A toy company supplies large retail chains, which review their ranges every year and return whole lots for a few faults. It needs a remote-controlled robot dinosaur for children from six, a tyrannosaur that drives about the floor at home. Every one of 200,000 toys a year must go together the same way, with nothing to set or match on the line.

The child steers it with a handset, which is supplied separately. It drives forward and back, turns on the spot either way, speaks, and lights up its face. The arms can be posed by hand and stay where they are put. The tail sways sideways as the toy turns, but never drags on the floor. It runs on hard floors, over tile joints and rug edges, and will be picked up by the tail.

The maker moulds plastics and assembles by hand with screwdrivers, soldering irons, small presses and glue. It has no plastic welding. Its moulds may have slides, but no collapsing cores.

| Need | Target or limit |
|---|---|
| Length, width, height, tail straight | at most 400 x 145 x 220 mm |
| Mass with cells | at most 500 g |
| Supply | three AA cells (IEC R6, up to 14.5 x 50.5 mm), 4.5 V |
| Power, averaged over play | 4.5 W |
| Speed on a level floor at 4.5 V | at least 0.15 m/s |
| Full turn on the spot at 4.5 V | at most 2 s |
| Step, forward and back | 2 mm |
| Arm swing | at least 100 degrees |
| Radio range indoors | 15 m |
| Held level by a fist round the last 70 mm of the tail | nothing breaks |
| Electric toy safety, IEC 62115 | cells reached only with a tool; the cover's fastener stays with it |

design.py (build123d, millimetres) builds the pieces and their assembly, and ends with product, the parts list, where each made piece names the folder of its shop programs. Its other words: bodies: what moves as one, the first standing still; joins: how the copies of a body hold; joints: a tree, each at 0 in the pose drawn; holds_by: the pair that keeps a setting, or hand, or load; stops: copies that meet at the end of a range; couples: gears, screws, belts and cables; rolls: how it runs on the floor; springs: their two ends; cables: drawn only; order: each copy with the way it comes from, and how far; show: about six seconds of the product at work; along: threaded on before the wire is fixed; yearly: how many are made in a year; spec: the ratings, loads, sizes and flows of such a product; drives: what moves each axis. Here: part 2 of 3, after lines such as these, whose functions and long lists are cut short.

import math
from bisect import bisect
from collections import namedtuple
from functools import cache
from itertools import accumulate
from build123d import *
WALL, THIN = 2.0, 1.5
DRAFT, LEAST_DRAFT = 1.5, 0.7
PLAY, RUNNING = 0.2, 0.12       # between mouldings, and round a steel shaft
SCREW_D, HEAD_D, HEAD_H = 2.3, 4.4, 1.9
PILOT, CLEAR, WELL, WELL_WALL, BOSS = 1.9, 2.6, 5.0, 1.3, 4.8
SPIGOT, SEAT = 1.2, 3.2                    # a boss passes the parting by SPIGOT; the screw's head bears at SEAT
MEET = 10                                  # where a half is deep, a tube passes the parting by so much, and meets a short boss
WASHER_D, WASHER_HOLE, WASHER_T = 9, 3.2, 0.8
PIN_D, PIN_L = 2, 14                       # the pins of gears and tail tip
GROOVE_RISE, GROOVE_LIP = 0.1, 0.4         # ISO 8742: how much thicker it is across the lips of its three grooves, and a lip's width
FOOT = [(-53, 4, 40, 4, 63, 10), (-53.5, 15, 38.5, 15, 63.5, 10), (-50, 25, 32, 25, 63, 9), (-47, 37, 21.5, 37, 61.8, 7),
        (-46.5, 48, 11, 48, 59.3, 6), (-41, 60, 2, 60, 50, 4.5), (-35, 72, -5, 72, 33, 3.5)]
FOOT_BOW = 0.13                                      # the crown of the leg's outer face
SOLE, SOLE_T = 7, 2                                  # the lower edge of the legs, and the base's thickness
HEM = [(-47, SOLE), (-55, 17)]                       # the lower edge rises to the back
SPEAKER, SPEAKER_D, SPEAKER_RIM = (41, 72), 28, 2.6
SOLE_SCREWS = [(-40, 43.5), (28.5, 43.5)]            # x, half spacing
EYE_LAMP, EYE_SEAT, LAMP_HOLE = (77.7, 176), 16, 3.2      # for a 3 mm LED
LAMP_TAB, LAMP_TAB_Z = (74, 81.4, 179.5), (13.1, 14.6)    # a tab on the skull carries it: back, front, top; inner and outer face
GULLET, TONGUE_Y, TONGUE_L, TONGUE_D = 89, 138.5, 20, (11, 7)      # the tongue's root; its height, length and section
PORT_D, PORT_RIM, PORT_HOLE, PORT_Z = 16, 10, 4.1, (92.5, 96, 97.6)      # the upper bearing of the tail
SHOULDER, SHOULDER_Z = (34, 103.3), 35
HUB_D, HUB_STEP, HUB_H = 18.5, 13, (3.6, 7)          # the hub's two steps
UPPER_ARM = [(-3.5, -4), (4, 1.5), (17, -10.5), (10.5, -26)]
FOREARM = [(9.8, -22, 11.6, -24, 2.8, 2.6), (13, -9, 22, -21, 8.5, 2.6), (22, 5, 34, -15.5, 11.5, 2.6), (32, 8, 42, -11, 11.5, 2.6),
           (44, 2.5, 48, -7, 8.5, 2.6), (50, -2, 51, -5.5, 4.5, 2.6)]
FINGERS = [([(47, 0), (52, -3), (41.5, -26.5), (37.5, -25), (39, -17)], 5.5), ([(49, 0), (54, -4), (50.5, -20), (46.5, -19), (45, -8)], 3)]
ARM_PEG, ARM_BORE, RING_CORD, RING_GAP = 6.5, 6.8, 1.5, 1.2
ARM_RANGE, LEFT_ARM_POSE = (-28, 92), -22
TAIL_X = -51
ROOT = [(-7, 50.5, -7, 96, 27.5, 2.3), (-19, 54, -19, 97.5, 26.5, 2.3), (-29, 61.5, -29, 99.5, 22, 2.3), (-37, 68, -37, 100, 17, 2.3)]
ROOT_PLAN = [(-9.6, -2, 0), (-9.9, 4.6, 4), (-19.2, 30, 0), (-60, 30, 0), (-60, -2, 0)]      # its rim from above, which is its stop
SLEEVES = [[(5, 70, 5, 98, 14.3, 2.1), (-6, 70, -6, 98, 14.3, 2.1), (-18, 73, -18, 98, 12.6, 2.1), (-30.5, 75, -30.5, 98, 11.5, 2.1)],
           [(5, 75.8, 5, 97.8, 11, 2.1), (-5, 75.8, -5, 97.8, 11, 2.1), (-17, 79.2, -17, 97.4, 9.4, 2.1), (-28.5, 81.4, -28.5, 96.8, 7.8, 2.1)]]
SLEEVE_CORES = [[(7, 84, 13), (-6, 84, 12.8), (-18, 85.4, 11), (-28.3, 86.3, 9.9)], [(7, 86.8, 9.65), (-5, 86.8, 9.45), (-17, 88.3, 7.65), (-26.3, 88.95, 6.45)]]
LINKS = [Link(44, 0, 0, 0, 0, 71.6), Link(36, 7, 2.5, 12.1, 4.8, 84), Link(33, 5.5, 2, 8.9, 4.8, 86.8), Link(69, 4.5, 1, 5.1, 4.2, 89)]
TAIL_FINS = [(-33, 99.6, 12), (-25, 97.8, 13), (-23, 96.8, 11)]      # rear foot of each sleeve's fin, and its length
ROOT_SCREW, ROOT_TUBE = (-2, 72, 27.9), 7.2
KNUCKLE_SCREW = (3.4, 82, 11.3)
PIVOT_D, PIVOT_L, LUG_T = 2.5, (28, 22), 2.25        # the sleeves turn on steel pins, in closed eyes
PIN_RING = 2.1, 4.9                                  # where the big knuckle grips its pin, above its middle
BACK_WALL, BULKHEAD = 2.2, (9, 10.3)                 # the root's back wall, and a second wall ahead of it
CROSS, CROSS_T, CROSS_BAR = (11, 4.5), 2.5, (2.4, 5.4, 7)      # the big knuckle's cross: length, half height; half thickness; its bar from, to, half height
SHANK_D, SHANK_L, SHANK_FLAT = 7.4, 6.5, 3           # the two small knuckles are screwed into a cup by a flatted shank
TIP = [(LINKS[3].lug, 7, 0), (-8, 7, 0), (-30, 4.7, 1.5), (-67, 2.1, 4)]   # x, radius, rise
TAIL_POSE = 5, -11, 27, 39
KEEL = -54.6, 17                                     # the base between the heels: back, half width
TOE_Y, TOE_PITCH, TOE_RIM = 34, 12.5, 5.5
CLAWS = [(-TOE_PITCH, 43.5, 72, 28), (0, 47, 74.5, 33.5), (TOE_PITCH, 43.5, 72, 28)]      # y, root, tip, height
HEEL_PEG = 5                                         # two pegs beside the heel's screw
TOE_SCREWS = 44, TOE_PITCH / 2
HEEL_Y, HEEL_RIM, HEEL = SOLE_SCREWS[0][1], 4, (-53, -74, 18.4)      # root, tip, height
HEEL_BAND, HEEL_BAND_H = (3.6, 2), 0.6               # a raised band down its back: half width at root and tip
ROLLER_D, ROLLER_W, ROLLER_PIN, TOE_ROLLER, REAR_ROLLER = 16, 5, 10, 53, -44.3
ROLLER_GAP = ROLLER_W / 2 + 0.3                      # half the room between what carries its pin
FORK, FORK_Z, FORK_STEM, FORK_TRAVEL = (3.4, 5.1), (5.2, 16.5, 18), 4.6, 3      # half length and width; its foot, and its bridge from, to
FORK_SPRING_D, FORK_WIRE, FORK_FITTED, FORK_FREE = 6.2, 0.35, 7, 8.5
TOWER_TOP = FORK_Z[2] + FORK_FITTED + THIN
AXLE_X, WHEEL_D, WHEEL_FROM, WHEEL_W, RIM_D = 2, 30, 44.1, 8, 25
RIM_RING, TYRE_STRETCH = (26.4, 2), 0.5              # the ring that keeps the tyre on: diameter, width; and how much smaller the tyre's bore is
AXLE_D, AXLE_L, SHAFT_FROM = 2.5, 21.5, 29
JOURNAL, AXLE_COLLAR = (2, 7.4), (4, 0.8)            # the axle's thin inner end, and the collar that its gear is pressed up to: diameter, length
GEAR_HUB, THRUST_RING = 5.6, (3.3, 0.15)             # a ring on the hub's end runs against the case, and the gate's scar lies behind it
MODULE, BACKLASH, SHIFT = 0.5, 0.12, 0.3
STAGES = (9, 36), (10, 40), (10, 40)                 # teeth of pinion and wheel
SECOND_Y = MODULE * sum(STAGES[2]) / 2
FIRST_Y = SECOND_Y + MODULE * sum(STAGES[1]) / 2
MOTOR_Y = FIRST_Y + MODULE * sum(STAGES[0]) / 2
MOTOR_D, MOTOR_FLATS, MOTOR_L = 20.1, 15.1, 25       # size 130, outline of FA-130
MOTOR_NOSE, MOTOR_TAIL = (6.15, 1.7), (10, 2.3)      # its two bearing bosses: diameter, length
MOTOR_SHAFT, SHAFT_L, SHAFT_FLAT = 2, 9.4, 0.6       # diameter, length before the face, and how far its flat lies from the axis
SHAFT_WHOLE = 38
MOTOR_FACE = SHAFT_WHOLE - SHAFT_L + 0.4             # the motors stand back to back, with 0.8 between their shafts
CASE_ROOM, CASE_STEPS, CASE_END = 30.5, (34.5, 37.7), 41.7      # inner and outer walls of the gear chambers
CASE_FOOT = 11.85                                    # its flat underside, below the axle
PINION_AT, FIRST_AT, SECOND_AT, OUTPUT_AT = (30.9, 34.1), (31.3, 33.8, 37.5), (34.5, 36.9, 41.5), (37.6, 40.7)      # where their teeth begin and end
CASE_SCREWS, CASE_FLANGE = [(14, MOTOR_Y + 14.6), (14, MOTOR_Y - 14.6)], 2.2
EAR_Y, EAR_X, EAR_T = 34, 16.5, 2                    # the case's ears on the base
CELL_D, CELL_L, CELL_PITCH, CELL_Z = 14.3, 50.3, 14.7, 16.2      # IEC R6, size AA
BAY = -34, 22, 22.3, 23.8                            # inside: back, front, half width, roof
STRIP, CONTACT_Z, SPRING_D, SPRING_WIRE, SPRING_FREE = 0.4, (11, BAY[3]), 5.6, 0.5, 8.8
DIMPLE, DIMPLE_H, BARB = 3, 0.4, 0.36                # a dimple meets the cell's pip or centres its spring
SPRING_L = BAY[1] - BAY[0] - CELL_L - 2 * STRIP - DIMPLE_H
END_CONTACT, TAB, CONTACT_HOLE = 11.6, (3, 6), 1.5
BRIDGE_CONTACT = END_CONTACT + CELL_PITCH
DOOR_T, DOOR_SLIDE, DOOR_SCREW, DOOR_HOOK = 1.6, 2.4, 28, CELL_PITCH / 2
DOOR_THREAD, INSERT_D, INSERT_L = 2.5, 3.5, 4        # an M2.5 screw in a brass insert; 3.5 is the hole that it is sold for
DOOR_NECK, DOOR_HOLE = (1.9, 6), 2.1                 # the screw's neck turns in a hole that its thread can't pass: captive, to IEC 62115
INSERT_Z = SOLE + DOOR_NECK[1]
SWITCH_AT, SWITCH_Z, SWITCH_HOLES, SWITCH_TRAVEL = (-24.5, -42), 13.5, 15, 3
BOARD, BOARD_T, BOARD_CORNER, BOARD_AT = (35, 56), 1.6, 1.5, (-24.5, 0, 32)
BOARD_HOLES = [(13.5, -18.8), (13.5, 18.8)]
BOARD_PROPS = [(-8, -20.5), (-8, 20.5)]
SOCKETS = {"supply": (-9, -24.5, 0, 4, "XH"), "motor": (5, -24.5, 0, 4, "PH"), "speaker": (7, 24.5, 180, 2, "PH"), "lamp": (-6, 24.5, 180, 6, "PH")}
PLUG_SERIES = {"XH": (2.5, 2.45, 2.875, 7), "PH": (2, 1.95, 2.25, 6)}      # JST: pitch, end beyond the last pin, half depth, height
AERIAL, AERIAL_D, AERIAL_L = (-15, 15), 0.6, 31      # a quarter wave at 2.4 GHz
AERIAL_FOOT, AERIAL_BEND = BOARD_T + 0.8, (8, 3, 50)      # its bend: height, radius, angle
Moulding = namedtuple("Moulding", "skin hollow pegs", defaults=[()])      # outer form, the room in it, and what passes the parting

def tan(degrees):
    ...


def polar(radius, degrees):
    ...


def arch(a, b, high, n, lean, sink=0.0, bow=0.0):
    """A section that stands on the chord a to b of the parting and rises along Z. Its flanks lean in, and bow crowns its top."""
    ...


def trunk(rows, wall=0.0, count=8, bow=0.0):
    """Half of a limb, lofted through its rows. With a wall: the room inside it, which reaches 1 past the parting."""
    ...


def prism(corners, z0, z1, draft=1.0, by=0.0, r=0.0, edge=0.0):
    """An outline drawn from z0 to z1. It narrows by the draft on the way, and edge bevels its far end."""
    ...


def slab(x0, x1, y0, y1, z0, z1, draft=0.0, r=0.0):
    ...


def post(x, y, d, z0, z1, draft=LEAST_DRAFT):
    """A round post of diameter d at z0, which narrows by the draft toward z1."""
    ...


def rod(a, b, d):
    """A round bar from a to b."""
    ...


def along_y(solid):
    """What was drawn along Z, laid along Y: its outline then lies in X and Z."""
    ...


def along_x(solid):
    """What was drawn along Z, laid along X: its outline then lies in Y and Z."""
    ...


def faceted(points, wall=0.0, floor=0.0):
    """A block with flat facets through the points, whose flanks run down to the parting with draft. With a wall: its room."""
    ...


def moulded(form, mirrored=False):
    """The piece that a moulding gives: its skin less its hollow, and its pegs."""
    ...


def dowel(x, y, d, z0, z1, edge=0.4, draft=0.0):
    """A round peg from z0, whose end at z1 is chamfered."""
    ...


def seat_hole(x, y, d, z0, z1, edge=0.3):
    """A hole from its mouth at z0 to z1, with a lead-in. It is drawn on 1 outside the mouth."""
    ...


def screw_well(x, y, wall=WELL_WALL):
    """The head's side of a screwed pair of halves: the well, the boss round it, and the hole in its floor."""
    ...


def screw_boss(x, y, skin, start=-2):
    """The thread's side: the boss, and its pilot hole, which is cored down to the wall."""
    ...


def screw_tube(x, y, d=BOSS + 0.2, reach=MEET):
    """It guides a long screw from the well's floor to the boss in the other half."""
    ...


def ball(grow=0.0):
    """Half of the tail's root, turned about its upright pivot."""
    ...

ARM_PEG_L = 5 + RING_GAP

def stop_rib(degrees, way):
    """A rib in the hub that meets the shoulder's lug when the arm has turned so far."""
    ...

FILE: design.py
@cache
def arm_form():
    pilot = post(0, 0, PILOT, -ARM_PEG_L - 0.1, 2.5)
    with BuildPart() as skin:
        add(post(0, 0, HUB_D, 0, HUB_H[0] - 0.7, 2))
        add(post(0, 0, HUB_D - 0.2, HUB_H[0] - 0.7, HUB_H[0], 45))
        add(post(0, 0, HUB_STEP, HUB_H[0], HUB_H[1] - 0.7, 3))
        add(post(0, 0, HUB_STEP - 0.3, HUB_H[1] - 0.7, HUB_H[1], 45))
        add(prism(UPPER_ARM, 0, 5.4, 4, r=1.2, edge=1))
        add(trunk(FOREARM, 0, 10))
        for finger, high in FINGERS:
            add(prism(finger, 0, high, 5, r=1.2, edge=0.7))
        add(post(0, 0, 3, HUB_H[1] - 1, HUB_H[1] + 1, -3), mode=Mode.SUBTRACT)
    with BuildPart() as hollow:      # cored from the side that faces the chest
        add(trunk(FOREARM, THIN, 10).intersect(prism([(18, -30), (50, -16), (42, 12), (8, 6)], -2, 20, 1)).solid())
        add(prism([(4.5, -8.7), (7.9, -5), (19, -14.5), (11, -21)], -1, 3.8, 4))
        add(post(0, 0, HUB_D - 2 * THIN, -1, HUB_H[0] - THIN, 2))
        add(post(0, 0, HUB_STEP - 2 * THIN, 0, HUB_H[1] - THIN, 3))
        add(post(0, 0, ARM_PEG + 0.2, -2, 8, -1), mode=Mode.SUBTRACT)
        add([stop_rib(ARM_RANGE[0], 1), stop_rib(ARM_RANGE[1], -1)], mode=Mode.SUBTRACT)
        add(pilot)
    with BuildPart() as peg:
        add(post(0, 0, ARM_PEG + 0.15, 0.5, -ARM_PEG_L))
        chamfer(peg.edges().sort_by(Axis.Z)[0], 0.3)
        add(pilot, mode=Mode.SUBTRACT)
    return Moulding(skin.part, hollow.part, [peg.part])


def make_arm_right():
    return moulded(arm_form())


def make_arm_left():
    return moulded(arm_form(), mirrored=True)


# ================================================================ Tail. Each link has its origin on the floor under its pivot
def tail_fin(x, y, length):
    return faceted([(x - 0.5, y - 1.5, 3.6), (x, y + 2.8, 2.2), (x + length, y - 0.4, 1.8), (x + length, y - 2.2, 2.4)])


def lug_plan(link, reach):
    """Seen from above: the round lug on the pivot and the sleeve behind its set-back rim."""
    with BuildPart() as plan:
        add(slab(-100, -link.back, -reach, reach, 40, 120))
        add(prism([(0.6, link.lug - 0.05), (-link.back - 1, link.lug + 0.5), (-link.back - 1, -link.lug - 0.5), (0.6, 0.05 - link.lug)], 40, 120, 0))
        add(post(0, 0, 2 * link.lug, 40, 120, 0))
    return plan.part


def link_range(k):
    """A joint turns until the corner of its rim meets the back of the link ahead."""
    link, half = LINKS[k], TIP[0][1] if k == 3 else SLEEVES[k - 1][0][4]
    return round(math.degrees(math.atan2(link.back, half) + math.asin(link.gap / math.hypot(link.back, half))), 1)


def sleeve_skin(k):
    """Half of the outside of tail link k, with its fin."""
    link, end = LINKS[k], LINKS[k + 1].gap - LINKS[k].length
    with BuildPart() as skin:
        add(trunk(ROOT if k == 0 else SLEEVES[k - 1]))
        add(along_y(prism(ROOT_PLAN, 40, 120, 0) if k == 0 else lug_plan(link, 20)), mode=Mode.INTERSECT)
        add(slab(end - 9, end + 0.02, 50, 110, -1, 30, -0.6), mode=Mode.SUBTRACT)
        add(tail_fin(*TAIL_FINS[k]))
    return skin.part


@cache
def root_form(right):
    """Half of the tail's root. Its back wall and a bulkhead close on the big knuckle's cross."""
    end, axis, (x, y, _) = LINKS[1].gap - LINKS[0].length, LINKS[1].axis, ROOT_SCREW
    well, well_boss, hole = screw_well(x, y, WALL)
    boss, pilot = screw_boss(*ROOT_SCREW, MEET)
    stubs = [along_y(dowel(0, 0, PORT_HOLE - 0.3, y, tip)) for tip in (48.2, PORT_Z[1] - 0.4)]
    with BuildPart() as skin:
        add([sleeve_skin(0), ball().cut(slab(12, 40, 40, 100, -1, 40, -1))])
        add([stub.intersect(slab(-5, 5, 40, 110, 0, 5)).solid() for stub in stubs])
        if right:
            add(well, mode=Mode.SUBTRACT)
    with BuildPart() as hollow:
        add(trunk(ROOT, THIN))
        add([slab(end - 9, end + BACK_WALL + 0.1, 50, 110, -2, 30, -0.6), slab(end + BULKHEAD[0], end + BULKHEAD[1] - 0.1, 50, 110, -2, 30, -0.5)], mode=Mode.SUBTRACT)
        add(along_y(prism(ROOT_PLAN, 40, 120, 0, by=THIN).moved(Pos(0, -1))), mode=Mode.INTERSECT)
        add(ball(-THIN - 0.1))
        add(slab(end - 1, end + CROSS[0] + 1, axis - CROSS[1] - 0.05, axis + CROSS[1] + 0.05, -1, CROSS_T - 0.02, 3))      # the screw draws the tapered notches tight
        add(well_boss if right else boss, mode=Mode.SUBTRACT)
        add(hole if right else pilot)
    tube = screw_tube(x, y, ROOT_TUBE, MEET + SPIGOT).cut(seat_hole(x, y, BOSS, -MEET - SPIGOT, -MEET))
    return Moulding(skin.part, hollow.part, [tube] if right else [])


def make_tail_root_right():
    return moulded(root_form(True))


def make_tail_root_left():
    return moulded(root_form(False), mirrored=True)


def knuckle_top(k):
    """Half the height of knuckle k, between the flats that the lugs bear on."""
    return PIVOT_L[k - 1] / 2 - LUG_T - 0.15


def shank(play=0.0):
    """A knuckle's shank, along Z from the sleeve's back. The flat keeps it from turning."""
    return post(0, 0, SHANK_D + play, -1, SHANK_L, 0.5).cut(slab(-5, 5, SHANK_FLAT + play / 2, 6, 1.5, SHANK_L + 1, -0.5))


def sleeve_cup(k):
    """The place of the cup in the back of sleeve k."""
    return Pos(LINKS[k + 1].gap - LINKS[k].length, LINKS[k + 1].axis) * Rot(0, 90, 0)


def sleeve_cores(k):
    """What is cored out of sleeve k: its room from the front, its cup from the back, and an eye from above and below."""
    link, cup, half = LINKS[k], sleeve_cup(k), PIVOT_L[k - 1] / 2 - LUG_T
    with BuildPart() as room:
        for x, y, radius in SLEEVE_CORES[k - 1]:
            with BuildSketch(Plane((x, y, 0), x_dir=(0, 1, 0), z_dir=(1, 0, 0))):
                Circle(radius)
        loft(ruled=True)
        add(along_x(slab(link.axis - half - 0.07, link.axis + half + 0.07, -20, 20, 8, -40, 0.5)), mode=Mode.INTERSECT)
        add(post(0, 0, SHANK_D + 2 * THIN - 0.2, SHANK_L + THIN + 0.1, 0, -LEAST_DRAFT).moved(cup), mode=Mode.SUBTRACT)
    socket = shank(PLAY).fuse(dowel(0, 0, SHANK_D + 0.8, -1, 0.5), post(0, 0, CLEAR, SHANK_L - 1, SHANK_L + THIN + 0.1, 0)).moved(cup)
    eyes = [along_y(post(0, 0, PIVOT_D + RUNNING, link.axis + way * (half - 0.5), link.axis + way * (half + 4), 0)).cut(room.part) for way in (-1, 1)]
    return room.part, socket, *eyes


def sleeve(k):
    """One tube, so that the eyes of its two lugs are closed rings."""
    with BuildPart() as tube:
        add(sleeve_skin(k))
        mirror(about=Plane.XY)
        add(list(sleeve_cores(k)), mode=Mode.SUBTRACT)
    return tube.part


def make_mid_sleeve():
    return sleeve(1)


def make_end_sleeve():
    return sleeve(2)


def pivot_bore():
    return along_y(bore(PIVOT_D - 0.03, -knuckle_top(1), knuckle_top(1)))


@cache
def big_knuckle_form(right):
    """The pivot pin is pressed through a ring of the left half, and a flat cross holds the two in the root."""
    link, (x, y), top = LINKS[1], (KNUCKLE_SCREW[0], KNUCKLE_SCREW[1] - LINKS[1].axis), knuckle_top(1)
    (length, half), (bar_from, bar_to, bar), peg_x = CROSS, CROSS_BAR, link.gap + 7
    side = [(-1.2, half), (bar_from, half, 0.3), (bar_from, bar), (bar_to, bar), (bar_to, half), (length, half)]
    well, well_boss, hole = screw_well(x, y)
    boss, pilot = screw_boss(x, y, KNUCKLE_SCREW[2])
    with BuildPart() as skin:
        Sphere(link.ball, rotation=(0, 90, 0))
        add(along_x(post(0, 0, 2 * link.ball - 1.6, 3, 9, -4)))
        add(slab(-20, link.gap - 0.03, -top, top, 0, 20, 0.6), mode=Mode.INTERSECT)
        add(prism([(link.gap + u, v * way, *r) for way in (1, -1) for u, v, *r in side[::way]], 0, CROSS_T, 3))
        if right:
            add(well, mode=Mode.SUBTRACT)
    with BuildPart() as hollow:
        Sphere(link.ball - THIN - 0.1, rotation=(0, 90, 0))
        add(slab(-20, link.gap - THIN - 0.1, WALL - top, top - WALL, -1, 20, 0.8), mode=Mode.INTERSECT)
        if not right:
            add(slab(-PIVOT_D, PIVOT_D, *PIN_RING, 0, 20, -0.5), mode=Mode.SUBTRACT)
        add([well_boss, slab(x, link.gap, y - 3, y + 3, -2, 20, -1)] if right else [boss, slab(x, link.gap, y - 1.7, y + 1.7, -2, 20, -1)], mode=Mode.SUBTRACT)
        add([hole, seat_hole(peg_x, 0, 2 + PLAY / 2, 0, CROSS_T)] if right else pilot)
        add(pivot_bore())
    ring = along_y(post(0, 0, 2 * PIVOT_D, *PIN_RING, 0)).cut(pivot_bore())
    return Moulding(skin.part, hollow.part, [] if right else [dowel(peg_x, 0, 2, 0.5, -2), ring])


def make_big_knuckle_right():
    return moulded(big_knuckle_form(True))


def make_big_knuckle_left():
    return moulded(big_knuckle_form(False), mirrored=True)


def shank_place(k):
    """Where knuckle k's shank stands, with the ball's centre at the origin and Z up."""
    return Pos(LINKS[k].gap) * Location(Plane.YZ)


def shank_pilot(k):
    return post(0, 0, PILOT, SHANK_L + 0.1, SHANK_L - 7).moved(shank_place(k))


def small_knuckle(k, pin, top):
    """A ball on a shank, with the pivot pin pressed through it."""
    link = LINKS[k]
    with BuildPart() as knuckle:
        Sphere(link.ball)
        add([slab(link.gap - 0.1, 20, -20, 20, 0, way * 10, -1) for way in (-1, 1)], mode=Mode.SUBTRACT)
        add([slab(-10, 10, -10, 10, way * top, way * 12) for way in (-1, 1)], mode=Mode.SUBTRACT)
        add(shank().moved(shank_place(k)))
        chamfer(knuckle.faces().sort_by(Axis.X)[-1].edges(), 0.3)
        add([shank_pilot(k), bore(pin - 0.03, -top, top), *(post(0, 0, pin - 0.03, way * 3.7, way * top, -0.6) for way in (-1, 1))], mode=Mode.SUBTRACT)
    return knuckle.part


def mid_knuckle_pocket():
    """Four pockets between crossed ribs, which carry the pin's boss."""
    ribs = [slab(-a, a, -b, b, -11, 7, -LEAST_DRAFT) for a, b in ((9, 0.6), (0.6, 9))]
    return post(-0.8, 0, 11, -10, 4.5, 1.5).cut(post(0, 0, 2 * PIVOT_D, -11, 7, -LEAST_DRAFT), *ribs)


def make_mid_knuckle():
    with BuildPart() as knuckle:
        add(small_knuckle(2, PIVOT_D, knuckle_top(2)))
        add(mid_knuckle_pocket(), mode=Mode.SUBTRACT)      # cored from below
    return knuckle.part


def make_end_knuckle():
    return small_knuckle(3, PIN_D, LINKS[3].ball - 0.2)


def tip_core():
    """The room in the tail tip, open toward the knuckle."""
    return Solid.make_loft([Wire.make_circle(r, Plane((x, 0, z), x_dir=(0, 0, 1), z_dir=(1, 0, 0)))
                            for x, r, z in ((LINKS[3].lug + 2, 5.45, 0), (-6, 5.25, 0), (-28, 3.2, 1.35), (-59, 1, 3.45))], ruled=True)


def make_tail_tip():
    """Its origin is the middle of its pivot, with Z up."""
    with BuildPart() as tip:
        for x, radius, rise in TIP:
            with BuildSketch(Plane((x, 0, rise), x_dir=(0, 1, 0), z_dir=(1, 0, 0))):
                Circle(radius)
        loft(ruled=True)
        fillet(tip.edges().sort_by(Axis.X)[0], 1.5)
        add(lug_plan(LINKS[3], 10).moved(Pos(0, 0, -80)), mode=Mode.INTERSECT)
        add(faceted([(x, way * y, z) for x, y, z in ((-25.5, 1.9, 5.5), (-25, 1.3, 9), (-17, 1, 6.4)) for way in (-1, 1)], floor=4.6))
        add(tip_core(), mode=Mode.SUBTRACT)
        add(post(0, 0, PIN_D + 0.25, -9, 9, 0), mode=Mode.SUBTRACT)
    return tip.part


# ================================================================ Toes and heels
def claw(root, tip, top, rim, widths, ridge, wall, edge=1.3):
    """A blade that rises from the rim to a ridge and curves down to its tip. widths: half widths at root and tip."""
    way = math.copysign(1, tip - root)
    x0, x1, high, foot = root + way * wall, tip - way * wall * 1.1, top - wall, rim - (wall > 0)
    with BuildPart() as blade:
        with BuildSketch(Plane.XZ):
            with BuildLine():
                Polyline((x1, foot), (x0 - way * 0.7, foot), (x0, high))
                Bezier((x0, high), (x0 + (x1 - x0) * 0.62, high), (x1 - way * 0.4, foot + (high - foot) * 0.55), (x1, foot))
            make_face()
        extrude(amount=20, both=True)
        flank = Plane((root, widths[0] - wall, rim), z_dir=(Vector(tip - root, widths[1] - widths[0], 0).cross(Vector(0, ridge - widths[0], top - rim))) * -way)
        split(bisect_by=flank, keep=Keep.BOTTOM)
        split(bisect_by=Plane(flank.origin * 1 - Vector(0, 2 * flank.origin.Y, 0), z_dir=(flank.z_dir.X, -flank.z_dir.Y, flank.z_dir.Z)), keep=Keep.BOTTOM)
        if not wall:
            fillet([e for e in blade.edges() if e.geom_type != GeomType.LINE], edge)
    return blade.part


def foot_front():
    """The front of the right foot, seen from its toes."""
    foot = trunk(FOOT, -0.3, 9, FOOT_BOW).moved(Pos(0, TOE_Y) * Location(Plane.XZ))
    return foot.intersect(slab(10, 50, -30, 30, 4.5, 45, 1)).solid()


@cache
def toes_form(right):
    def masses(wall):
        with BuildPart() as form:
            for y, root, tip, top in CLAWS:
                add(claw(root, tip, top, TOE_RIM, (6.4, 4.2), 3.5, wall).moved(Pos(0, y)))
                knuckle = [(x, y + way * half, z) for x, half, z in ((16, 3.2, top + 0.5), (16, 5.2, top - 3), (root + 3, 2.4, top - 6), (root + 3, 4.4, top - 9.5)) for way in (-1, 1)]
                add(faceted(knuckle, wall, TOE_RIM))
            add(slab(30, 58 - wall, wall - TOE_PITCH - 2, TOE_PITCH + 2 - wall, TOE_RIM - (wall > 0), 12 - wall, 2))
        return form.part

    with BuildPart() as skin:
        add(masses(0))
        add([post(TOE_SCREWS[0], way * TOE_SCREWS[1], BOSS + 0.3, 10, 17, 1) for way in (-1, 1)])
    with BuildPart() as hollow:
        add(masses(THIN))
        add(foot_front())
        add(along_y(prism([(47, 4.5), (62, 8.6, 14), (70.5, 4.5)], -30, 30, 0)))      # the arch under the claws
        for way in (-1, 1):      # ribs that shut the roller's pin in its slots, and the screws' bosses
            add(slab(TOE_ROLLER - 0.8, TOE_ROLLER + 0.8, way * ROLLER_GAP, way * 8, SOLE + SOLE_T + 0.05, 26, -0.5), mode=Mode.SUBTRACT)
            add(post(TOE_SCREWS[0], way * TOE_SCREWS[1], BOSS, SOLE + SOLE_T, 18, -0.5), mode=Mode.SUBTRACT)
            add(post(TOE_SCREWS[0], way * TOE_SCREWS[1], PILOT, SOLE, 15.6))
    return Moulding(*(form.part if right else mirror(form.part, about=Plane.XZ) for form in (skin, hollow)))


def make_toes_right():
    return moulded(toes_form(True))


def make_toes_left():
    return moulded(toes_form(False))


@cache
def heel_form():
    x = SOLE_SCREWS[0][0]

    def masses(wall):
        with BuildPart() as form:
            add(claw(HEEL[0] + 7, HEEL[1] + HEEL_BAND_H, HEEL[2], HEEL_RIM, (11, 3.6), 6.6, wall))
            if not wall:
                add(claw(HEEL[0] + 7, HEEL[1], HEEL[2] + HEEL_BAND_H, HEEL_RIM, HEEL_BAND, HEEL_BAND[0] - 0.4, 0, 0.5))
            add(slab(-52, x + 5 - wall, wall - 8, 8 - wall, HEEL_RIM - (wall > 0), SOLE, 2, r=2 - wall))
            add(along_y(prism([(0, SOLE), (HEM[0][0] - 0.3, SOLE), (HEEL[0], 13.8), (HEEL[0] - 0.3, 23), (0, 23)], -20, 20, 0, by=-wall)), mode=Mode.SUBTRACT)
        return form.part

    with BuildPart() as skin:
        add(masses(0))
        add([post(x + 1, way * HEEL_PEG, 2.4, SOLE - 0.5, SOLE + 1.8, 0) for way in (-1, 1)])
    with BuildPart() as hollow:
        add(masses(THIN))
        add(post(x, 0, CLEAR, HEEL_RIM, SOLE + 0.5, 0))
    return Moulding(skin.part, hollow.part)


def make_heel():
    return moulded(heel_form())


def contact_places():
    """Each contact: the end wall it lies on (-1 back, 1 front), its middle across the bay, and its width."""
    return [(-1, -CELL_PITCH, END_CONTACT), (-1, CELL_PITCH / 2, BRIDGE_CONTACT), (1, -CELL_PITCH / 2, BRIDGE_CONTACT), (1, CELL_PITCH, END_CONTACT)]


def sole_outline():
    """The base lies just inside the wall of the legs."""
    x0, _, x1, _, high, n = FOOT[1]
    gap = WALL + 0.6
    half = Face(arch(Vector(x0 + gap, 0), Vector(x1 - gap + 0.5, 0), high - gap - 0.4, n, tan(DRAFT), 0, FOOT_BOW)).rotate(Axis.X, 90)
    return (half + half.mirror(Plane.XZ)).moved(Pos(0, 0, SOLE))


def prongs():
    """The front of a tongue, about the middle of its toes: it passes under their screws, and forks round their roller."""
    side = [(35, 9), (40.5, 9), (41.5, 10), (47, 10), (TOE_ROLLER - 1, 6.8), (TOE_ROLLER + 2.8, 6.8), (TOE_ROLLER + 2.8, ROLLER_GAP), (TOE_ROLLER - ROLLER_D / 2 - 0.6, ROLLER_GAP)]
    return [(x, -y) for x, y in side] + side[::-1]


def pin_slot(y):
    """A toe roller's pin is laid in from above, and the toes shut it in."""
    side = [(PIN_D / 2 + 0.05, SOLE - 1), (PIN_D / 2 + 0.05, SOLE + SOLE_T - 0.4), (PIN_D / 2 + 0.55, SOLE + SOLE_T + 0.1)]
    return along_y(prism([(TOE_ROLLER + x, z) for x, z in side] + [(TOE_ROLLER - x, z) for x, z in side[::-1]], y - ROLLER_PIN / 2 - 0.15, y + ROLLER_PIN / 2 + 0.15, 0))


def tower(wall):
    """The guide of the rear fork and the cup of its spring. wall: 0 the room, THIN the outside."""
    long, wide, foot = FORK[0] + 0.27 + wall, FORK[1] + 0.27 + wall, SOLE + 1 if wall else SOLE - 1
    guide = slab(REAR_ROLLER - long, REAR_ROLLER + long, -wide, wide, foot, FORK_Z[2] + FORK_TRAVEL + wall, 0.5)
    return guide.fuse(post(REAR_ROLLER, 0, FORK_SPRING_D + 0.6 + 2 * wall, FORK_Z[2] + 2, TOWER_TOP - THIN + wall))


@cache
def base_form():
    back_x, front_x, half, roof = BAY
    top, keel, rim = SOLE + SOLE_T, KEEL[1], HEM[1][1] - 3
    door_top, mouth_x = SOLE + DOOR_T, front_x + THIN + DOOR_SLIDE + 0.2
    pocket = front_x + WALL, DOOR_SCREW + DOOR_SLIDE + 2.2, 2.2      # the unscrewed thread stands in it, and slides with the door
    with BuildPart() as skin:
        extrude(sole_outline(), amount=rim - SOLE, dir=(0, 0, 1))
        add(along_y(prism([(HEM[0][0] + 1.6, top), (60, top), (60, 20), (HEM[1][0] + 1.6 - 2.4, 20 + SOLE_T)], -70, 70, 0)), mode=Mode.SUBTRACT)
        # The keel is square at the back, and its top follows the hem
        add(slab(KEEL[0], -44, -keel, keel, SOLE, 16, 1, r=2).split(Plane((HEM[0][0] - 0.4, 0, SOLE), z_dir=(HEM[1][1] - SOLE, 0, HEM[0][0] - HEM[1][0])), Keep.BOTTOM))
        add(slab(KEEL[0] + THIN + 0.2, -40, THIN + 0.2 - keel, keel - THIN - 0.2, top, 17, -1), mode=Mode.SUBTRACT)
        add(tower(THIN))
        # Tongues that carry the toes
        add(slab(30, 39, -TOE_Y - 9, TOE_Y + 9, SOLE, top))
        for way in (-1, 1):
            add(prism([(x, way * TOE_Y + y) for x, y in prongs()], SOLE, top, 0))
            add(pin_slot(way * TOE_Y), mode=Mode.SUBTRACT)
        # Battery bay with the seat of its door
        add(slab(back_x - THIN - 0.15, front_x + THIN + 0.15, -half - THIN - 0.1, half + THIN + 0.1, top - 0.5, roof + THIN, 0.6, r=1))
        add(slab(front_x, mouth_x + THIN, -half - THIN, half + THIN, top - 0.5, door_top + THIN, 1))
        add(slab(front_x, DOOR_SCREW + 7.5, -5.6, 5.6, top - 0.5, door_top + THIN, 1))
        add(slab(front_x, pocket[1] + THIN, -pocket[2] - THIN - 0.1, pocket[2] + THIN + 0.1, top, INSERT_Z + THIN, 1))
        add(post(DOOR_SCREW, 0, 2 * INSERT_D, INSERT_Z + 1, INSERT_Z + INSERT_L + 2.8))
        # Bosses for gearbox, switch and board
        for way in (-1, 1):
            for end in (-1, 1):
                add(post(AXLE_X + end * EAR_X, way * EAR_Y, BOSS + 0.2, top - 0.5, WHEEL_D / 2))
                add(post(AXLE_X + end * EAR_X, way * EAR_Y, PILOT, WHEEL_D / 2, SOLE + 1.2), mode=Mode.SUBTRACT)
            add(post(SWITCH_AT[0] + way * SWITCH_HOLES / 2, SWITCH_AT[1], BOSS + 0.2, top - 0.5, SWITCH_Z))
        for x, y in BOARD_HOLES:
            add(post(BOARD_AT[0] + x, y, BOSS + 0.2, roof + 1, BOARD_AT[2]))
            add(post(BOARD_AT[0] + x, y, PILOT, BOARD_AT[2], roof + 1.2), mode=Mode.SUBTRACT)
        add([post(BOARD_AT[0] + x, y, 3, roof + 1, BOARD_AT[2], 1) for x, y in BOARD_PROPS])
    with BuildPart() as hollow:
        add(slab(back_x - 0.05, front_x + 0.05, -half - 0.2, half + 0.2, SOLE - 1, roof, 0.6))
        for end, x in ((-1, back_x), (1, front_x)):
            add(slab(x + end, x - end * 1.45, -half - 1, half + 1, CONTACT_Z[0], roof + 1, -0.6), mode=Mode.SUBTRACT)
        for end, y, wide in contact_places():
            x = front_x if end > 0 else back_x
            add(slab(x + end * 0.19, x - end * (STRIP + 0.35), y - wide / 2 - 0.15, y + wide / 2 + 0.15, SOLE - 1, roof, 0.6))
            add(slab(x - end * 0.1, x - end * 2.2, y - wide / 2 + 1.2, y + wide / 2 - 1.2, CONTACT_Z[0] - 0.5, roof, 0.6))
            if wide == END_CONTACT:
                add(slab(x + end * 0.1, x - end, y - TAB[0] / 2 - 0.3, y + TAB[0] / 2 + 0.3, roof - 1, roof + THIN + 0.5))
        add(slab(front_x - 1, mouth_x, -half - 0.25, half + 0.25, SOLE - 1, door_top))
        add(slab(front_x, DOOR_SCREW + 6.2, -4.2, 4.2, SOLE - 1, door_top))
        add([slab(pocket[0], pocket[1], -pocket[2], pocket[2], SOLE, INSERT_Z, 1, r=1), post(DOOR_SCREW, 0, INSERT_D - 0.05, SOLE, INSERT_Z + INSERT_L + 1.3, 0)])
        add([slab(back_x - THIN - 0.25, back_x + 1, way * DOOR_HOOK - 2.5, way * DOOR_HOOK + 2.5, SOLE - 1, top + 1.9) for way in (-1, 1)])
        # The back slopes up on each side of the keel
        add([along_y(prism([(-70, SOLE - 1), (HEM[0][0] + 0.8, SOLE - 1), (HEM[1][0] - 0.8, HEM[1][1] + 1), (-70, HEM[1][1] + 1)], way * keel, way * 70, 0)) for way in (-1, 1)])
        # Windows for wheels, gear case, roller and switch, and the screws' holes
        for way in (-1, 1):
            add(slab(AXLE_X - 12, AXLE_X + 12, way * (SHAFT_FROM - 1.6), way * WHEEL_FROM, SOLE - 1, top + 0.2))
            add(slab(AXLE_X - 14.6, AXLE_X + 14.6, way * (WHEEL_FROM - 1), way * (WHEEL_FROM + WHEEL_W + 1.2), SOLE - 1, top + 0.2, r=1))
            add([post(x, way * y, CLEAR, SOLE - 1, top + 0.2, 0) for x, y in SOLE_SCREWS])
            add([post(TOE_SCREWS[0], way * TOE_Y + y, CLEAR, SOLE - 1, top + 0.2, 0) for y in (-TOE_SCREWS[1], TOE_SCREWS[1])])
            add([post(SOLE_SCREWS[0][0] + 1, way * HEEL_Y + y, 2.6, SOLE - 1, top + 0.2, 0) for y in (-HEEL_PEG, HEEL_PEG)])
            add(post(SWITCH_AT[0] + way * SWITCH_HOLES / 2, SWITCH_AT[1], PILOT - 0.15, SOLE - 1, SWITCH_Z + 0.2, -LEAST_DRAFT))
        add([tower(0), post(REAR_ROLLER, 0, FORK_STEM + 0.3, FORK_Z[2], TOWER_TOP, 0)])
        add([slab(REAR_ROLLER - reach, REAR_ROLLER + reach, -ROLLER_GAP, ROLLER_GAP, SOLE - 1, z, 0.5) for reach, z in ((ROLLER_D / 2 + 0.4, top + 0.2), (FORK[0] + 2.2, ROLLER_D + FORK_TRAVEL))])
        add(slab(SWITCH_AT[0] - 3.6, SWITCH_AT[0] + 3.6, SWITCH_AT[1] - 2, SWITCH_AT[1] + 2, SOLE - 1, top + 0.2))
    # A pad under each tongue stiffens it, and leaves room for the screws' heads
    pad = (22, -9), *prongs()[1:-1], (33, 9), (31.5, 6.5), (22, 6.5)
    heads = [post(TOE_SCREWS[0], way * TOE_Y + y, WELL, SOLE, TOE_RIM - 1, 0) for way in (-1, 1) for y in (-TOE_SCREWS[1], TOE_SCREWS[1])]
    return Moulding(skin.part, hollow.part, [prism([(x, way * (TOE_Y + y)) for x, y in pad], SOLE, TOE_RIM, 0).cut(*heads) for way in (-1, 1)])


def make_base():
    return moulded(base_form())


def make_door():
    """Two hooks at the back slide in over the base, and a screw holds the front."""
    back_x, front_x, half, _ = BAY
    with BuildPart() as door:
        add(slab(back_x + 0.1, front_x + THIN, 0.1 - half, half - 0.1, 0, DOOR_T, r=1))
        add(slab(front_x, DOOR_SCREW + 3.5, -4, 4, 0, DOOR_T, r=1))
        for way in (-1, 1):
            add(slab(back_x - 1.4, back_x + 1, way * DOOR_HOOK - 2.2, way * DOOR_HOOK + 2.2, 0, SOLE_T + 1.6))
            add(slab(back_x - 3.8, back_x - 1, way * DOOR_HOOK - 2.2, way * DOOR_HOOK + 2.2, SOLE_T + PLAY, SOLE_T + 1.6))
            add(slab(back_x + 8, front_x - 8, way * CELL_PITCH / 2 - 0.55, way * CELL_PITCH / 2 + 0.55, 1, DOOR_T + 2.4, 1))      # ribs between the cells
        add([slab(x, x + 1.2, -7, 7, 0, -0.5, 20) for x in (10, 13, 16)])      # a grip for the thumb
        add(post(DOOR_SCREW, 0, DOOR_HOLE, -1, 3, 0), mode=Mode.SUBTRACT)
    return door.part


def fork_holes():
    return rod((0, -FORK[1] - 1, ROLLER_D / 2), (0, FORK[1] + 1, ROLLER_D / 2), PIN_D - 0.05)


def make_rear_fork():
    """Two cheeks for the roller's pin, and a stem that guides it and its spring."""
    foot, bridge, top = FORK_Z
    with BuildPart() as fork:
        add(slab(-FORK[0], FORK[0], -FORK[1], FORK[1], top, foot, 0.5))
        chamfer(fork.faces().sort_by(Axis.Z)[0].edges().filter_by(Axis.Y), 1.5)
        add(slab(-FORK[0] - 1, FORK[0] + 1, -ROLLER_GAP, ROLLER_GAP, bridge, foot - 1, -0.5), mode=Mode.SUBTRACT)
        add(post(0, 0, FORK_STEM + 0.1, top, TOWER_TOP, 0.5))
        chamfer(fork.edges().sort_by(Axis.Z)[-1], 0.3)
        add([post(0, 0, PILOT, TOWER_TOP, top, 0.5), fork_holes()], mode=Mode.SUBTRACT)
    return fork.part


def coil(outer, wire, length):
    with BuildPart() as spring:
        with BuildSketch():
            Circle(outer / 2)
            Circle(outer / 2 - wire, mode=Mode.SUBTRACT)
        extrude(amount=length)
    return spring.part


def make_fork_spring():
    return coil(FORK_SPRING_D, FORK_WIRE, FORK_FITTED)


def contact_outline(wide, tab):
    """A plate with a land that guides it into its slot and a barb on each edge; the end contacts have a tab for their lead."""
    high, half = CONTACT_Z[1] - CONTACT_Z[0], wide / 2 - 0.2
    edge = [(half, 0, 0.3), (half, 2.5, 0), (half + BARB, 2.5, 0), (half + BARB, 3.1, 0), (half + 0.29, 3.8, 0), (half + 0.29, 5.5, 0), (half, 7, 0), (half, high, 0.6)]
    edge += [(TAB[0] / 2, high, 0), (TAB[0] / 2, high + TAB[1], 1)] if tab else []
    return edge + [(-x, y, r) for x, y, r in edge[::-1]]


def contact_hole_at(tab):
    """The lead is hooked through this hole, which also pilots the strip."""
    return CONTACT_Z[1] - CONTACT_Z[0] + (TAB[1] - 1.6 if tab else -3)

def dimples(tab):
    """One on the axis of each cell that the plate faces."""
    return [(x, CELL_Z - CONTACT_Z[0]) for x in ([0] if tab else [-CELL_PITCH / 2, CELL_PITCH / 2])]


def contact(wide, tab):
    with BuildPart() as plate:
        add(prism(contact_outline(wide, tab), 0, STRIP, 0))
        for z, mode in ((STRIP, Mode.ADD), (0, Mode.SUBTRACT)):
            add([post(x, y, DIMPLE + 2 * DIMPLE_H, z, z + DIMPLE_H, 45) for x, y in dimples(tab)], mode=mode)
        with Locations((0, contact_hole_at(tab), STRIP)):
            Hole(CONTACT_HOLE / 2)
    return plate.part


def make_end_contact():
    return contact(END_CONTACT, True)


def make_bridge_contact():
    return contact(BRIDGE_CONTACT, False)


def make_cell_spring():
    return coil(SPRING_D, SPRING_WIRE, SPRING_L)


def make_board():
    with BuildPart() as board:
        with BuildSketch():
            RectangleRounded(*BOARD, BOARD_CORNER)
            with Locations(*BOARD_HOLES):
                Circle(CLEAR / 2, mode=Mode.SUBTRACT)
            with Locations(AERIAL):
                Circle(AERIAL_D / 2 + 0.05, mode=Mode.SUBTRACT)
        extrude(amount=BOARD_T)
    return board.part


def aerial_end():
    """The length of the aerial beyond its bend."""
    high, radius, angle = AERIAL_BEND
    return round(AERIAL_L - high - radius * math.radians(angle), 1)


def make_aerial():
    """It stands in the board, and leans forward to clear the tail's root."""
    high, radius, angle = AERIAL_BEND
    with BuildPart() as wire:
        with BuildLine(Plane.XZ):
            Line((0, -AERIAL_FOOT), (0, high))
            bend = CenterArc((radius, high), radius, 180, -angle)
            Line(bend @ 1, bend @ 1 + bend % 1 * aerial_end())
        with BuildSketch(Plane.XY.offset(-AERIAL_FOOT)):
            Circle(AERIAL_D / 2)
        sweep()
    return wire.part


# ================================================================ Drive: gears lie along Z, counted from the centre plane
def gear_outline(teeth, shift, phase):
    """Involute teeth of 20 degrees, one of them at the angle phase."""
    pitch, pressure = MODULE * teeth / 2, math.radians(20)
    base, root, tip = pitch * math.cos(pressure), pitch + MODULE * (shift - 1.25), pitch + MODULE * (shift + (0.9 if teeth < 12 else 1))
    involute = lambda a: math.tan(a) - a
    half = lambda r: math.degrees((math.pi / 2 + 2 * shift * math.tan(pressure) - BACKLASH / 2 / MODULE) / teeth + involute(pressure) - involute(math.acos(min(base / r, 1))))
    start, edges = max(base, root), []
    radii = start, (start + tip) / 2, tip
    for k in range(teeth):
        at = phase + 360 * k / teeth
        rise, fall = [polar(r, at - half(r)) for r in radii], [polar(r, at + half(r)) for r in radii[::-1]]
        floor = [polar(root, at + half(start)), polar(root, at + 360 / teeth - half(start))]
        edges += [Edge.make_three_point_arc(*rise), Edge.make_line(rise[2], fall[0]), Edge.make_three_point_arc(*fall), Edge.make_line(*floor)]
        if root < base:
            edges += [Edge.make_line(fall[2], floor[0]), Edge.make_line(floor[1], polar(base, at + 360 / teeth - half(base)))]
    return Face(Wire(edges))


def toothed(teeth, z0, z1):
    """A wheel has a tooth pointing up, and a pinion a gap pointing down."""
    small = teeth < 12
    return Solid.extrude(gear_outline(teeth, SHIFT if small else -SHIFT, -90 + 180 / teeth if small else 90).moved(Pos(0, 0, z0)), (0, 0, z1 - z0))


def gear_recess(teeth, z):
    """The web of a wheel is thinner than its rim."""
    return post(0, 0, MODULE * teeth - 4.6, z, z + 0.8, 10).cut(post(0, 0, 7, z - 1, z + 1, -10))


def bore(d, z0, z1):
    """A hole with a lead-in at both ends."""
    return post(0, 0, d, z0, z1, 0).fuse(post(0, 0, d + 0.5, z0, z0 + 0.25, 45), post(0, 0, d + 0.5, z1, z1 - 0.25, 45))


def make_pinion():
    with BuildPart() as pinion:
        add(toothed(STAGES[0][0], *PINION_AT))
        add(bore(MOTOR_SHAFT - 0.02, *PINION_AT).cut(slab(SHAFT_FLAT, 2, -2, 2, PINION_AT[0] + 0.3, 40)), mode=Mode.SUBTRACT)      # lightly pressed: the flat drives it, and the case's wall keeps it on
    return pinion.part


def compound_gear(wheel, pinion, at):
    hub = CASE_ROOM + PLAY
    with BuildPart() as gear:
        add(toothed(wheel, at[0], at[1]))
        add(gear_recess(wheel, at[0]), mode=Mode.SUBTRACT)
        add(toothed(pinion, at[1], at[2]))
        add([post(0, 0, GEAR_HUB, at[0], hub + THRUST_RING[1]), post(0, 0, THRUST_RING[0], at[0], hub, 0)])
        add(bore(PIN_D + RUNNING, hub, at[2]), mode=Mode.SUBTRACT)
    return gear.part


def make_first_gear():
    return compound_gear(STAGES[0][1], STAGES[1][0], FIRST_AT)


def make_second_gear():
    return compound_gear(STAGES[1][1], STAGES[2][0], SECOND_AT)


def make_output_gear():
    with BuildPart() as gear:
        add(toothed(STAGES[2][1], OUTPUT_AT[0], OUTPUT_AT[1] - 0.4))
        add(gear_recess(STAGES[2][1], OUTPUT_AT[0]), mode=Mode.SUBTRACT)
        add(post(0, 0, 6, OUTPUT_AT[1] - 0.4, OUTPUT_AT[1], 5))
        add(bore(AXLE_D - 0.06, *OUTPUT_AT), mode=Mode.SUBTRACT)      # pressed on the axle's knurl, up to its collar
    return gear.part


def axle_profile():
    """Radius and length along the axle, from its inner end."""
    journal, shaft, collar, at, edge = JOURNAL[0] / 2, AXLE_D / 2, AXLE_COLLAR[0] / 2, OUTPUT_AT[1] - SHAFT_FROM, 0.3
    return [(0, 0), (journal - edge, 0), (journal, edge), (journal, JOURNAL[1]), (shaft, JOURNAL[1] + 0.6), (shaft, at), (collar, at), (collar, at + AXLE_COLLAR[1]),
            (shaft, at + AXLE_COLLAR[1]), (shaft, AXLE_L - edge), (shaft - edge, AXLE_L), (0, AXLE_L)]


def make_axle():
    with BuildPart() as axle:
        with BuildSketch(Plane.XZ):
            Polygon(*axle_profile(), align=None)
        revolve(axis=Axis.Z)
    return axle.part


def wheel_dish():
    return post(0, 0, RIM_D - 2 * THIN, 0, WHEEL_W - THIN, 1).cut(post(0, 0, 6, -1, WHEEL_W, -1))


def rim_ring(d):
    """A ridge round the middle of the rim, with a ramp each way."""
    return [post(0, 0, d, WHEEL_W / 2, (WHEEL_W + way * RIM_RING[1]) / 2, 38) for way in (-1, 1)]


def make_wheel():
    with BuildPart() as wheel:
        add([post(0, 0, RIM_D, WHEEL_W / 2, end, 2.5) for end in (0, WHEEL_W)])
        chamfer([wheel.edges().filter_by(GeomType.CIRCLE).sort_by(Axis.Z)[end] for end in (0, -1)], 0.4)
        add(rim_ring(RIM_RING[0]))
        add(wheel_dish(), mode=Mode.SUBTRACT)
        add(seat_hole(0, 0, AXLE_D - 0.04, 0, SHAFT_FROM + AXLE_L - WHEEL_FROM), mode=Mode.SUBTRACT)      # pressed on the axle's knurl, to the floor of its bore
    return wheel.part


def make_tyre():
    """It is stretched over the rim, and its groove sits on the ring."""
    with BuildPart() as tyre:
        add(post(0, 0, WHEEL_D, PLAY, WHEEL_W - PLAY, 0))
        fillet(tyre.edges().filter_by(GeomType.CIRCLE), 1)
        add([post(0, 0, RIM_D - TYRE_STRETCH, 0, WHEEL_W, 0), *rim_ring(RIM_RING[0] - TYRE_STRETCH)], mode=Mode.SUBTRACT)
    return tyre.part


def make_roller():
    with BuildPart() as roller:
        Cylinder(ROLLER_D / 2, ROLLER_W - 0.8)
        fillet(roller.edges().filter_by(GeomType.CIRCLE), 1)
        add([post(0, 0, ROLLER_D - 3.4, way * 2.1, way * 0.8, 5) for way in (-1, 1)], mode=Mode.SUBTRACT)
        add([post(0, 0, GEAR_HUB + 0.2, 0, way * (ROLLER_W / 2 - THRUST_RING[1]), 2) for way in (-1, 1)])
        add(post(0, 0, THRUST_RING[0], -ROLLER_W / 2, ROLLER_W / 2, 0))
        add(bore(PIN_D + 0.2, -ROLLER_W / 2, ROLLER_W / 2), mode=Mode.SUBTRACT)
    return roller.part


def case_masses(wall):
    """Half of the twin gear case: X along the shafts, Y up from the axle. wall: 0 the room, THIN the outside."""
    floor = 0 if wall else -1

    def chamber(circles, x0, x1):
        with BuildSketch() as side:
            for y, radius in circles:
                with Locations((y, 0)):
                    Circle(radius + wall)
            (y0, r0), (y1, r1) = circles
            lean = math.degrees(math.asin((r0 - r1) / (y1 - y0)))
            ends = [(y + polar(r + wall, 90 - lean)[0], polar(r + wall, 90 - lean)[1]) for y, r in circles]
            Polygon(*[(y, -z) for y, z in ends], *ends[::-1], align=None)
        return along_x(Solid.extrude(side.face().moved(Pos(0, 0, -50)), (0, 0, 100))).intersect(slab(x0 - wall, x1 + wall, -CASE_FOOT, 70, floor, 20, 0.5)).solid()

    with BuildPart() as form:
        add(chamber([(0, 10.75), (SECOND_Y, 11.1)], CASE_ROOM, CASE_END))
        add(chamber([(SECOND_Y, 11), (FIRST_Y, 10.1)], CASE_ROOM, CASE_STEPS[0]))
        add(chamber([(FIRST_Y, 10.1), (MOTOR_Y, 4.5)], CASE_ROOM, CASE_STEPS[0]))
        add(chamber([(SECOND_Y, 4.4), (FIRST_Y, 3.9)], CASE_ROOM + 1, CASE_STEPS[1]))
        add(rod((CASE_ROOM + 1, MOTOR_Y, 0), (MOTOR_FACE + SHAFT_L + 0.5 + min(wall, 1), MOTOR_Y, 0), MOTOR_SHAFT + 0.8 + 2 * wall).intersect(slab(0, 50, 0, 70, floor, 10)).solid())
        add(rod((0, MOTOR_Y, 0), (MOTOR_FACE + 4, MOTOR_Y, 0), MOTOR_D + RUNNING + 2 * wall).intersect(slab(-5, MOTOR_FACE + 0.2 + wall, 0, 70, floor, (MOTOR_FLATS + RUNNING) / 2 + wall, 0.5)).solid())
        mirror(about=Plane.YZ)
    return form.part


@cache
def case_form():
    """Both halves are alike: each has the screws' holes on one side and their bosses on the other."""
    with BuildPart() as skin:
        add(case_masses(THIN))
        (x, high), (_, low) = CASE_SCREWS
        add(slab(-x - 3.2, x + 3.2, low - 3, high + 3, 0, CASE_FLANGE, r=2.5))
        for x, y in CASE_SCREWS:
            add(post(-x, y, BOSS + 0.2, 1, 7.6))
        for way in (-1, 1):
            add(slab(way * (SHAFT_FROM - 1.1), way * (SHAFT_FROM + PIN_L + 0.9), -3.2, FIRST_Y + 3, 0, 2.8, r=1))
            add(slab(way * EAR_Y - 4, way * EAR_Y + 4, -0.06, EAR_T + 0.06, 11.6, EAR_X + 3.5, 0.5))
            add(slab(way * EAR_Y - CLEAR / 2, way * EAR_Y + CLEAR / 2, -1, 4, EAR_X - CLEAR / 2, EAR_X + 5, -0.5), mode=Mode.SUBTRACT)
    with BuildPart() as hollow:
        add(case_masses(0))
        for way in (-1, 1):
            add([rod((way * (SHAFT_FROM - 0.1), y, 0), (way * (SHAFT_FROM + PIN_L + 0.1), y, 0), PIN_D + 0.04) for y in (FIRST_Y, SECOND_Y)])
            add([rod((way * (SHAFT_FROM - 0.1), 0, 0), (way * OUTPUT_AT[0], 0, 0), JOURNAL[0] + RUNNING), rod((way * OUTPUT_AT[0], 0, 0), (way * (WHEEL_FROM + 1), 0, 0), AXLE_D + RUNNING)])
            add(slab(way * (MOTOR_FACE - MOTOR_L - 1.3), way * (MOTOR_FACE - MOTOR_L - 0.15), MOTOR_Y - 12, MOTOR_Y + 12, -2, 10, -0.5), mode=Mode.SUBTRACT)      # a rib behind each motor
            add(rod((way * (MOTOR_FACE - 1), MOTOR_Y, 0), (way * (CASE_ROOM + 1), MOTOR_Y, 0), MOTOR_NOSE[0] + RUNNING))
        add(slab(-8.6, 8.6, MOTOR_Y - 5.8, MOTOR_Y + 5.8, -1, 10, 1, r=1))      # window for the motors' tags
        for x, y in CASE_SCREWS:
            add(post(x, y, CLEAR, -1, CASE_FLANGE + 0.5, 0))
            add(post(-x, y, PILOT, -1, 8))
    return Moulding(skin.part, hollow.part)


def make_gear_case():
    return moulded(case_form())


# ================================================================ Bought parts
MOTOR_TAGS = [(-MOTOR_FLATS / 2 - 2, way * 4, 2 - MOTOR_L) for way in (-1, 1)]
SPEAKER_TAGS = [(way * 3, -8, -4.4) for way in (-1, 1)]
SWITCH_TAGS = [(x, 0, 8.5) for x in (-3, 0, 3)]
PLUG_HEAD = 2


def make_screw(length, flange=0):
    with BuildPart() as screw:
        add(post(0, 0, HEAD_D, 0, HEAD_H, 0))
        fillet(screw.edges().sort_by(Axis.Z)[-1], 0.8)
        if flange:
            add(post(0, 0, flange, 0, 0.6, 0))
        add([slab(-a, a, -b, b, HEAD_H - 0.9, HEAD_H + 1) for a, b in ((1.2, 0.25), (0.25, 1.2))], mode=Mode.SUBTRACT)
        add(post(0, 0, SCREW_D, 0, 0.8 * SCREW_D - length, 0))
        add(post(0, 0, SCREW_D, 0.8 * SCREW_D - length, -length, 26.5))
    return screw.part


def make_door_screw():
    """A captive screw: the head of ISO 7045, a neck, and a short thread."""
    with BuildPart() as screw:
        add(post(0, 0, 2 * DOOR_THREAD, 0, 2.1, 0))
        fillet(screw.edges().sort_by(Axis.Z)[-1], 1.1)
        add([slab(-a, a, -b, b, 1.2, 3) for a, b in ((1.3, 0.25), (0.25, 1.3))], mode=Mode.SUBTRACT)
        add([post(0, 0, DOOR_NECK[0], 0, -DOOR_NECK[1], 0), dowel(0, 0, DOOR_THREAD, -DOOR_NECK[1], -DOOR_NECK[1] - INSERT_L, 0.3)])
    return screw.part


def make_insert():
    with BuildPart() as insert:
        add(post(0, 0, INSERT_D, 0, -INSERT_L, 0))
        add(post(0, 0, DOOR_THREAD, 0, -INSERT_L, 0), mode=Mode.SUBTRACT)
    return insert.part


def make_washer():
    with BuildPart() as washer:
        add(post(0, 0, WASHER_D, 0, WASHER_T, 0))
        add(post(0, 0, WASHER_HOLE, 0, WASHER_T, 0), mode=Mode.SUBTRACT)
    return washer.part


def make_friction_ring():
    with BuildPart() as ring:
        Torus((ARM_PEG + RING_CORD) / 2, RING_CORD / 2)
    return ring.part


def make_pin(d, length):
    with BuildPart() as pin:
        add(post(0, 0, d, 0, length, 0))
        chamfer(pin.edges().filter_by(GeomType.CIRCLE), 0.2)
    return pin.part


def make_grooved_pin(d, length):
    """The lips along its middle third bite into a knuckle, and its plain ends carry the next link."""
    with BuildPart() as pin:
        add(make_pin(d, length))
        with BuildSketch(Plane.XY.offset(length / 3)):
            with PolarLocations((d + GROOVE_RISE - GROOVE_LIP) / 2, 3):
                Circle(GROOVE_LIP / 2)
        extrude(amount=length / 3)
    return pin.part


def make_motor():
    with BuildPart() as motor:
        with BuildSketch():
            Circle(MOTOR_D / 2)
            Rectangle(MOTOR_FLATS, MOTOR_D, mode=Mode.INTERSECT)
        extrude(amount=-MOTOR_L)
        add([post(0, 0, MOTOR_NOSE[0], 0, MOTOR_NOSE[1], 0), post(0, 0, MOTOR_TAIL[0], -MOTOR_L, -MOTOR_L - MOTOR_TAIL[1], 0)])
        add([slab(x, x + 2.5, y - 0.2, y + 0.2, z - 1, z + 1) for x, y, z in MOTOR_TAGS])
        add(post(0, 0, MOTOR_SHAFT + 0.06, SHAFT_L - SHAFT_WHOLE, SHAFT_L, 0), mode=Mode.SUBTRACT)
    return motor.part


def make_motor_shaft():
    with BuildPart() as shaft:
        add(post(0, 0, MOTOR_SHAFT, SHAFT_L - SHAFT_WHOLE, SHAFT_L, 0))
        chamfer(shaft.edges().sort_by(Axis.Z)[-1], 0.2)
        add(slab(SHAFT_FLAT, 2, -2, 2, PINION_AT[0] + 0.3 - MOTOR_FACE, SHAFT_L + 1), mode=Mode.SUBTRACT)
    return shaft.part


def make_cell():
    """IEC R6."""
    with BuildPart() as cell:
        add(post(0, 0, CELL_D, 0, CELL_L - 1.2, 0))
        chamfer(cell.edges().filter_by(GeomType.CIRCLE), 0.4)
        add(post(0, 0, 5.1, CELL_L - 1.2, CELL_L, 0))
    return cell.part


def make_lamp():
    with BuildPart() as lamp:
        add(post(0, 0, 3, 0, 5.16, 0))
        fillet(lamp.edges().sort_by(Axis.Z)[-1], 1.45)
        add(post(0, 0, 3.8, 0, 1, 0))
        add([slab(x - 0.25, x + 0.25, -0.25, 0.25, -4, 0) for x in (-1.25, 1.25)])
    return lamp.part


def make_speaker():
    with BuildPart() as speaker:
        add(post(0, 0, SPEAKER_D, 0, -SPEAKER_RIM, 0))
        add(post(0, 0, 13, -SPEAKER_RIM, -5, 0))
        add(post(0, 0, SPEAKER_D - 3, 0, -1.5, 75), mode=Mode.SUBTRACT)
        add([slab(x - 0.8, x + 0.8, y - 0.8, y + 0.8, z, -SPEAKER_RIM) for x, y, z in SPEAKER_TAGS])
    return speaker.part


def make_switch():
    """Outline of size SS-12F15."""
    with BuildPart() as switch:
        add(slab(-9.75, 9.75, -2.9, 2.9, 0, 0.5, r=1))
        add(slab(-5.2, 5.2, -2.9, 2.9, 0, 5.5))
        add([slab(x - 0.2, x + 0.2, -0.8, 0.8, 5.5, z) for x, _, z in SWITCH_TAGS])
        add([post(way * SWITCH_HOLES / 2, 0, 2.5, -1, 1, 0) for way in (-1, 1)], mode=Mode.SUBTRACT)
        add(slab(-1.5 - SWITCH_TRAVEL / 2, 1.5 + SWITCH_TRAVEL / 2, -1.55, 1.55, -1, 3), mode=Mode.SUBTRACT)
    return switch.part


def make_slider():
    with BuildPart() as slider:
        add(slab(-1.5, 1.5, -1.5, 1.5, -8, 2.95))
    return slider.part


def socket_size(name):
    """Half length, half depth and height of a JST socket."""
    ways, series = SOCKETS[name][3:]
    pitch, end, deep, high = PLUG_SERIES[series]
    return pitch * (ways - 1) / 2 + end, deep, high


def make_socket(name):
    long, deep, high = socket_size(name)
    with BuildPart() as socket:
        add(slab(-long, long, -deep, deep, 0, high))
        add(slab(0.5 - long, long - 0.5, 0.5 - deep, deep - 0.5, 1.5, high + 1), mode=Mode.SUBTRACT)
        add(slab(-0.6, 0.6, -deep - 1, 0, 2.5, high + 1), mode=Mode.SUBTRACT)      # the slot for the plug's key
    return socket.part


def make_plug(name):
    long, deep, high = socket_size(name)
    with BuildPart() as plug:
        add(slab(0.48 - long, long - 0.48, 0.48 - deep, deep - 0.48, 1.5, high + 0.2))
        add(slab(-long, long, 0.48 - deep, deep, high + 0.2, high + PLUG_HEAD))
        add(slab(-0.5, 0.5, -deep, 0, 3, high + PLUG_HEAD))
    return plug.part


# ================================================================ Places
SIDE = Location(Plane.XZ)                                # a half shell's frame in the robot
OTHER_SIDE = SIDE * Rot(0, 180, 0)
FLIP = Rot(180, 0, 0)
SIDES = {"right": -1, "left": 1}
ON_AXLE = {"right": Pos(AXLE_X, 0, WHEEL_D / 2) * SIDE, "left": Pos(AXLE_X, 0, WHEEL_D / 2) * OTHER_SIDE}
MOTOR_AT = {"right": ON_AXLE["right"] * Pos(0, MOTOR_Y, MOTOR_FACE), "left": ON_AXLE["left"] * Pos(0, MOTOR_Y, MOTOR_FACE) * Rot(0, 0, 180)}
CASE_AT = [Pos(AXLE_X, 0, WHEEL_D / 2) * Rot(0, 0, turn) * Location(Plane.YZ) for turn in (180, 0)]
ARM_AT = {"right": SIDE * Pos(*SHOULDER), "left": SIDE * Pos(*SHOULDER) * Rot(0, 0, LEFT_ARM_POSE)}
OUTWARD = {"right": Location(), "left": FLIP}
TAIL_AT = list(accumulate([Pos(TAIL_X) * Rot(0, 0, TAIL_POSE[0])] + [Pos(-link.length) * Rot(0, 0, turn) for link, turn in zip(LINKS, TAIL_POSE[1:])], lambda a, b: a * b))
KNUCKLE_AT = [TAIL_AT[k] * Pos(-LINKS[k].length, 0, LINKS[k + 1].axis) for k in range(3)]
ROLLER_AT = [Pos(x, y, ROLLER_D / 2) * SIDE for x, y in ((TOE_ROLLER, -TOE_Y), (TOE_ROLLER, TOE_Y), (REAR_ROLLER, 0))]
CONTACT_AT = [Pos(BAY[end > 0], y, CONTACT_Z[0]) * Rot(0, 0, 180 * (end > 0)) * Location(Plane.YZ) for end, y, _ in contact_places()]
CELL_AT = [Pos(BAY[end > 0] - end * STRIP, y, CELL_Z) * Rot(0, -90 * end, 0) for end, y in ((1, -CELL_PITCH), (-1, 0), (1, CELL_PITCH))]      # the sprung end
SOCKET_AT = {name: Pos(*BOARD_AT) * Pos(x, y, BOARD_T) * Rot(0, 0, turn) for name, (x, y, turn, *_) in SOCKETS.items()}
TONGUE_AT = Pos(GULLET - WALL - 0.12, 0, TONGUE_Y) * Location(Plane.YZ)
LAMP_AT = [SIDE * Pos(*EYE_LAMP) * OUTWARD[side] * Pos(0, 0, LAMP_TAB_Z[0] - 1) for side in SIDES] + [TONGUE_AT * Pos(0, 0, -2.5)]
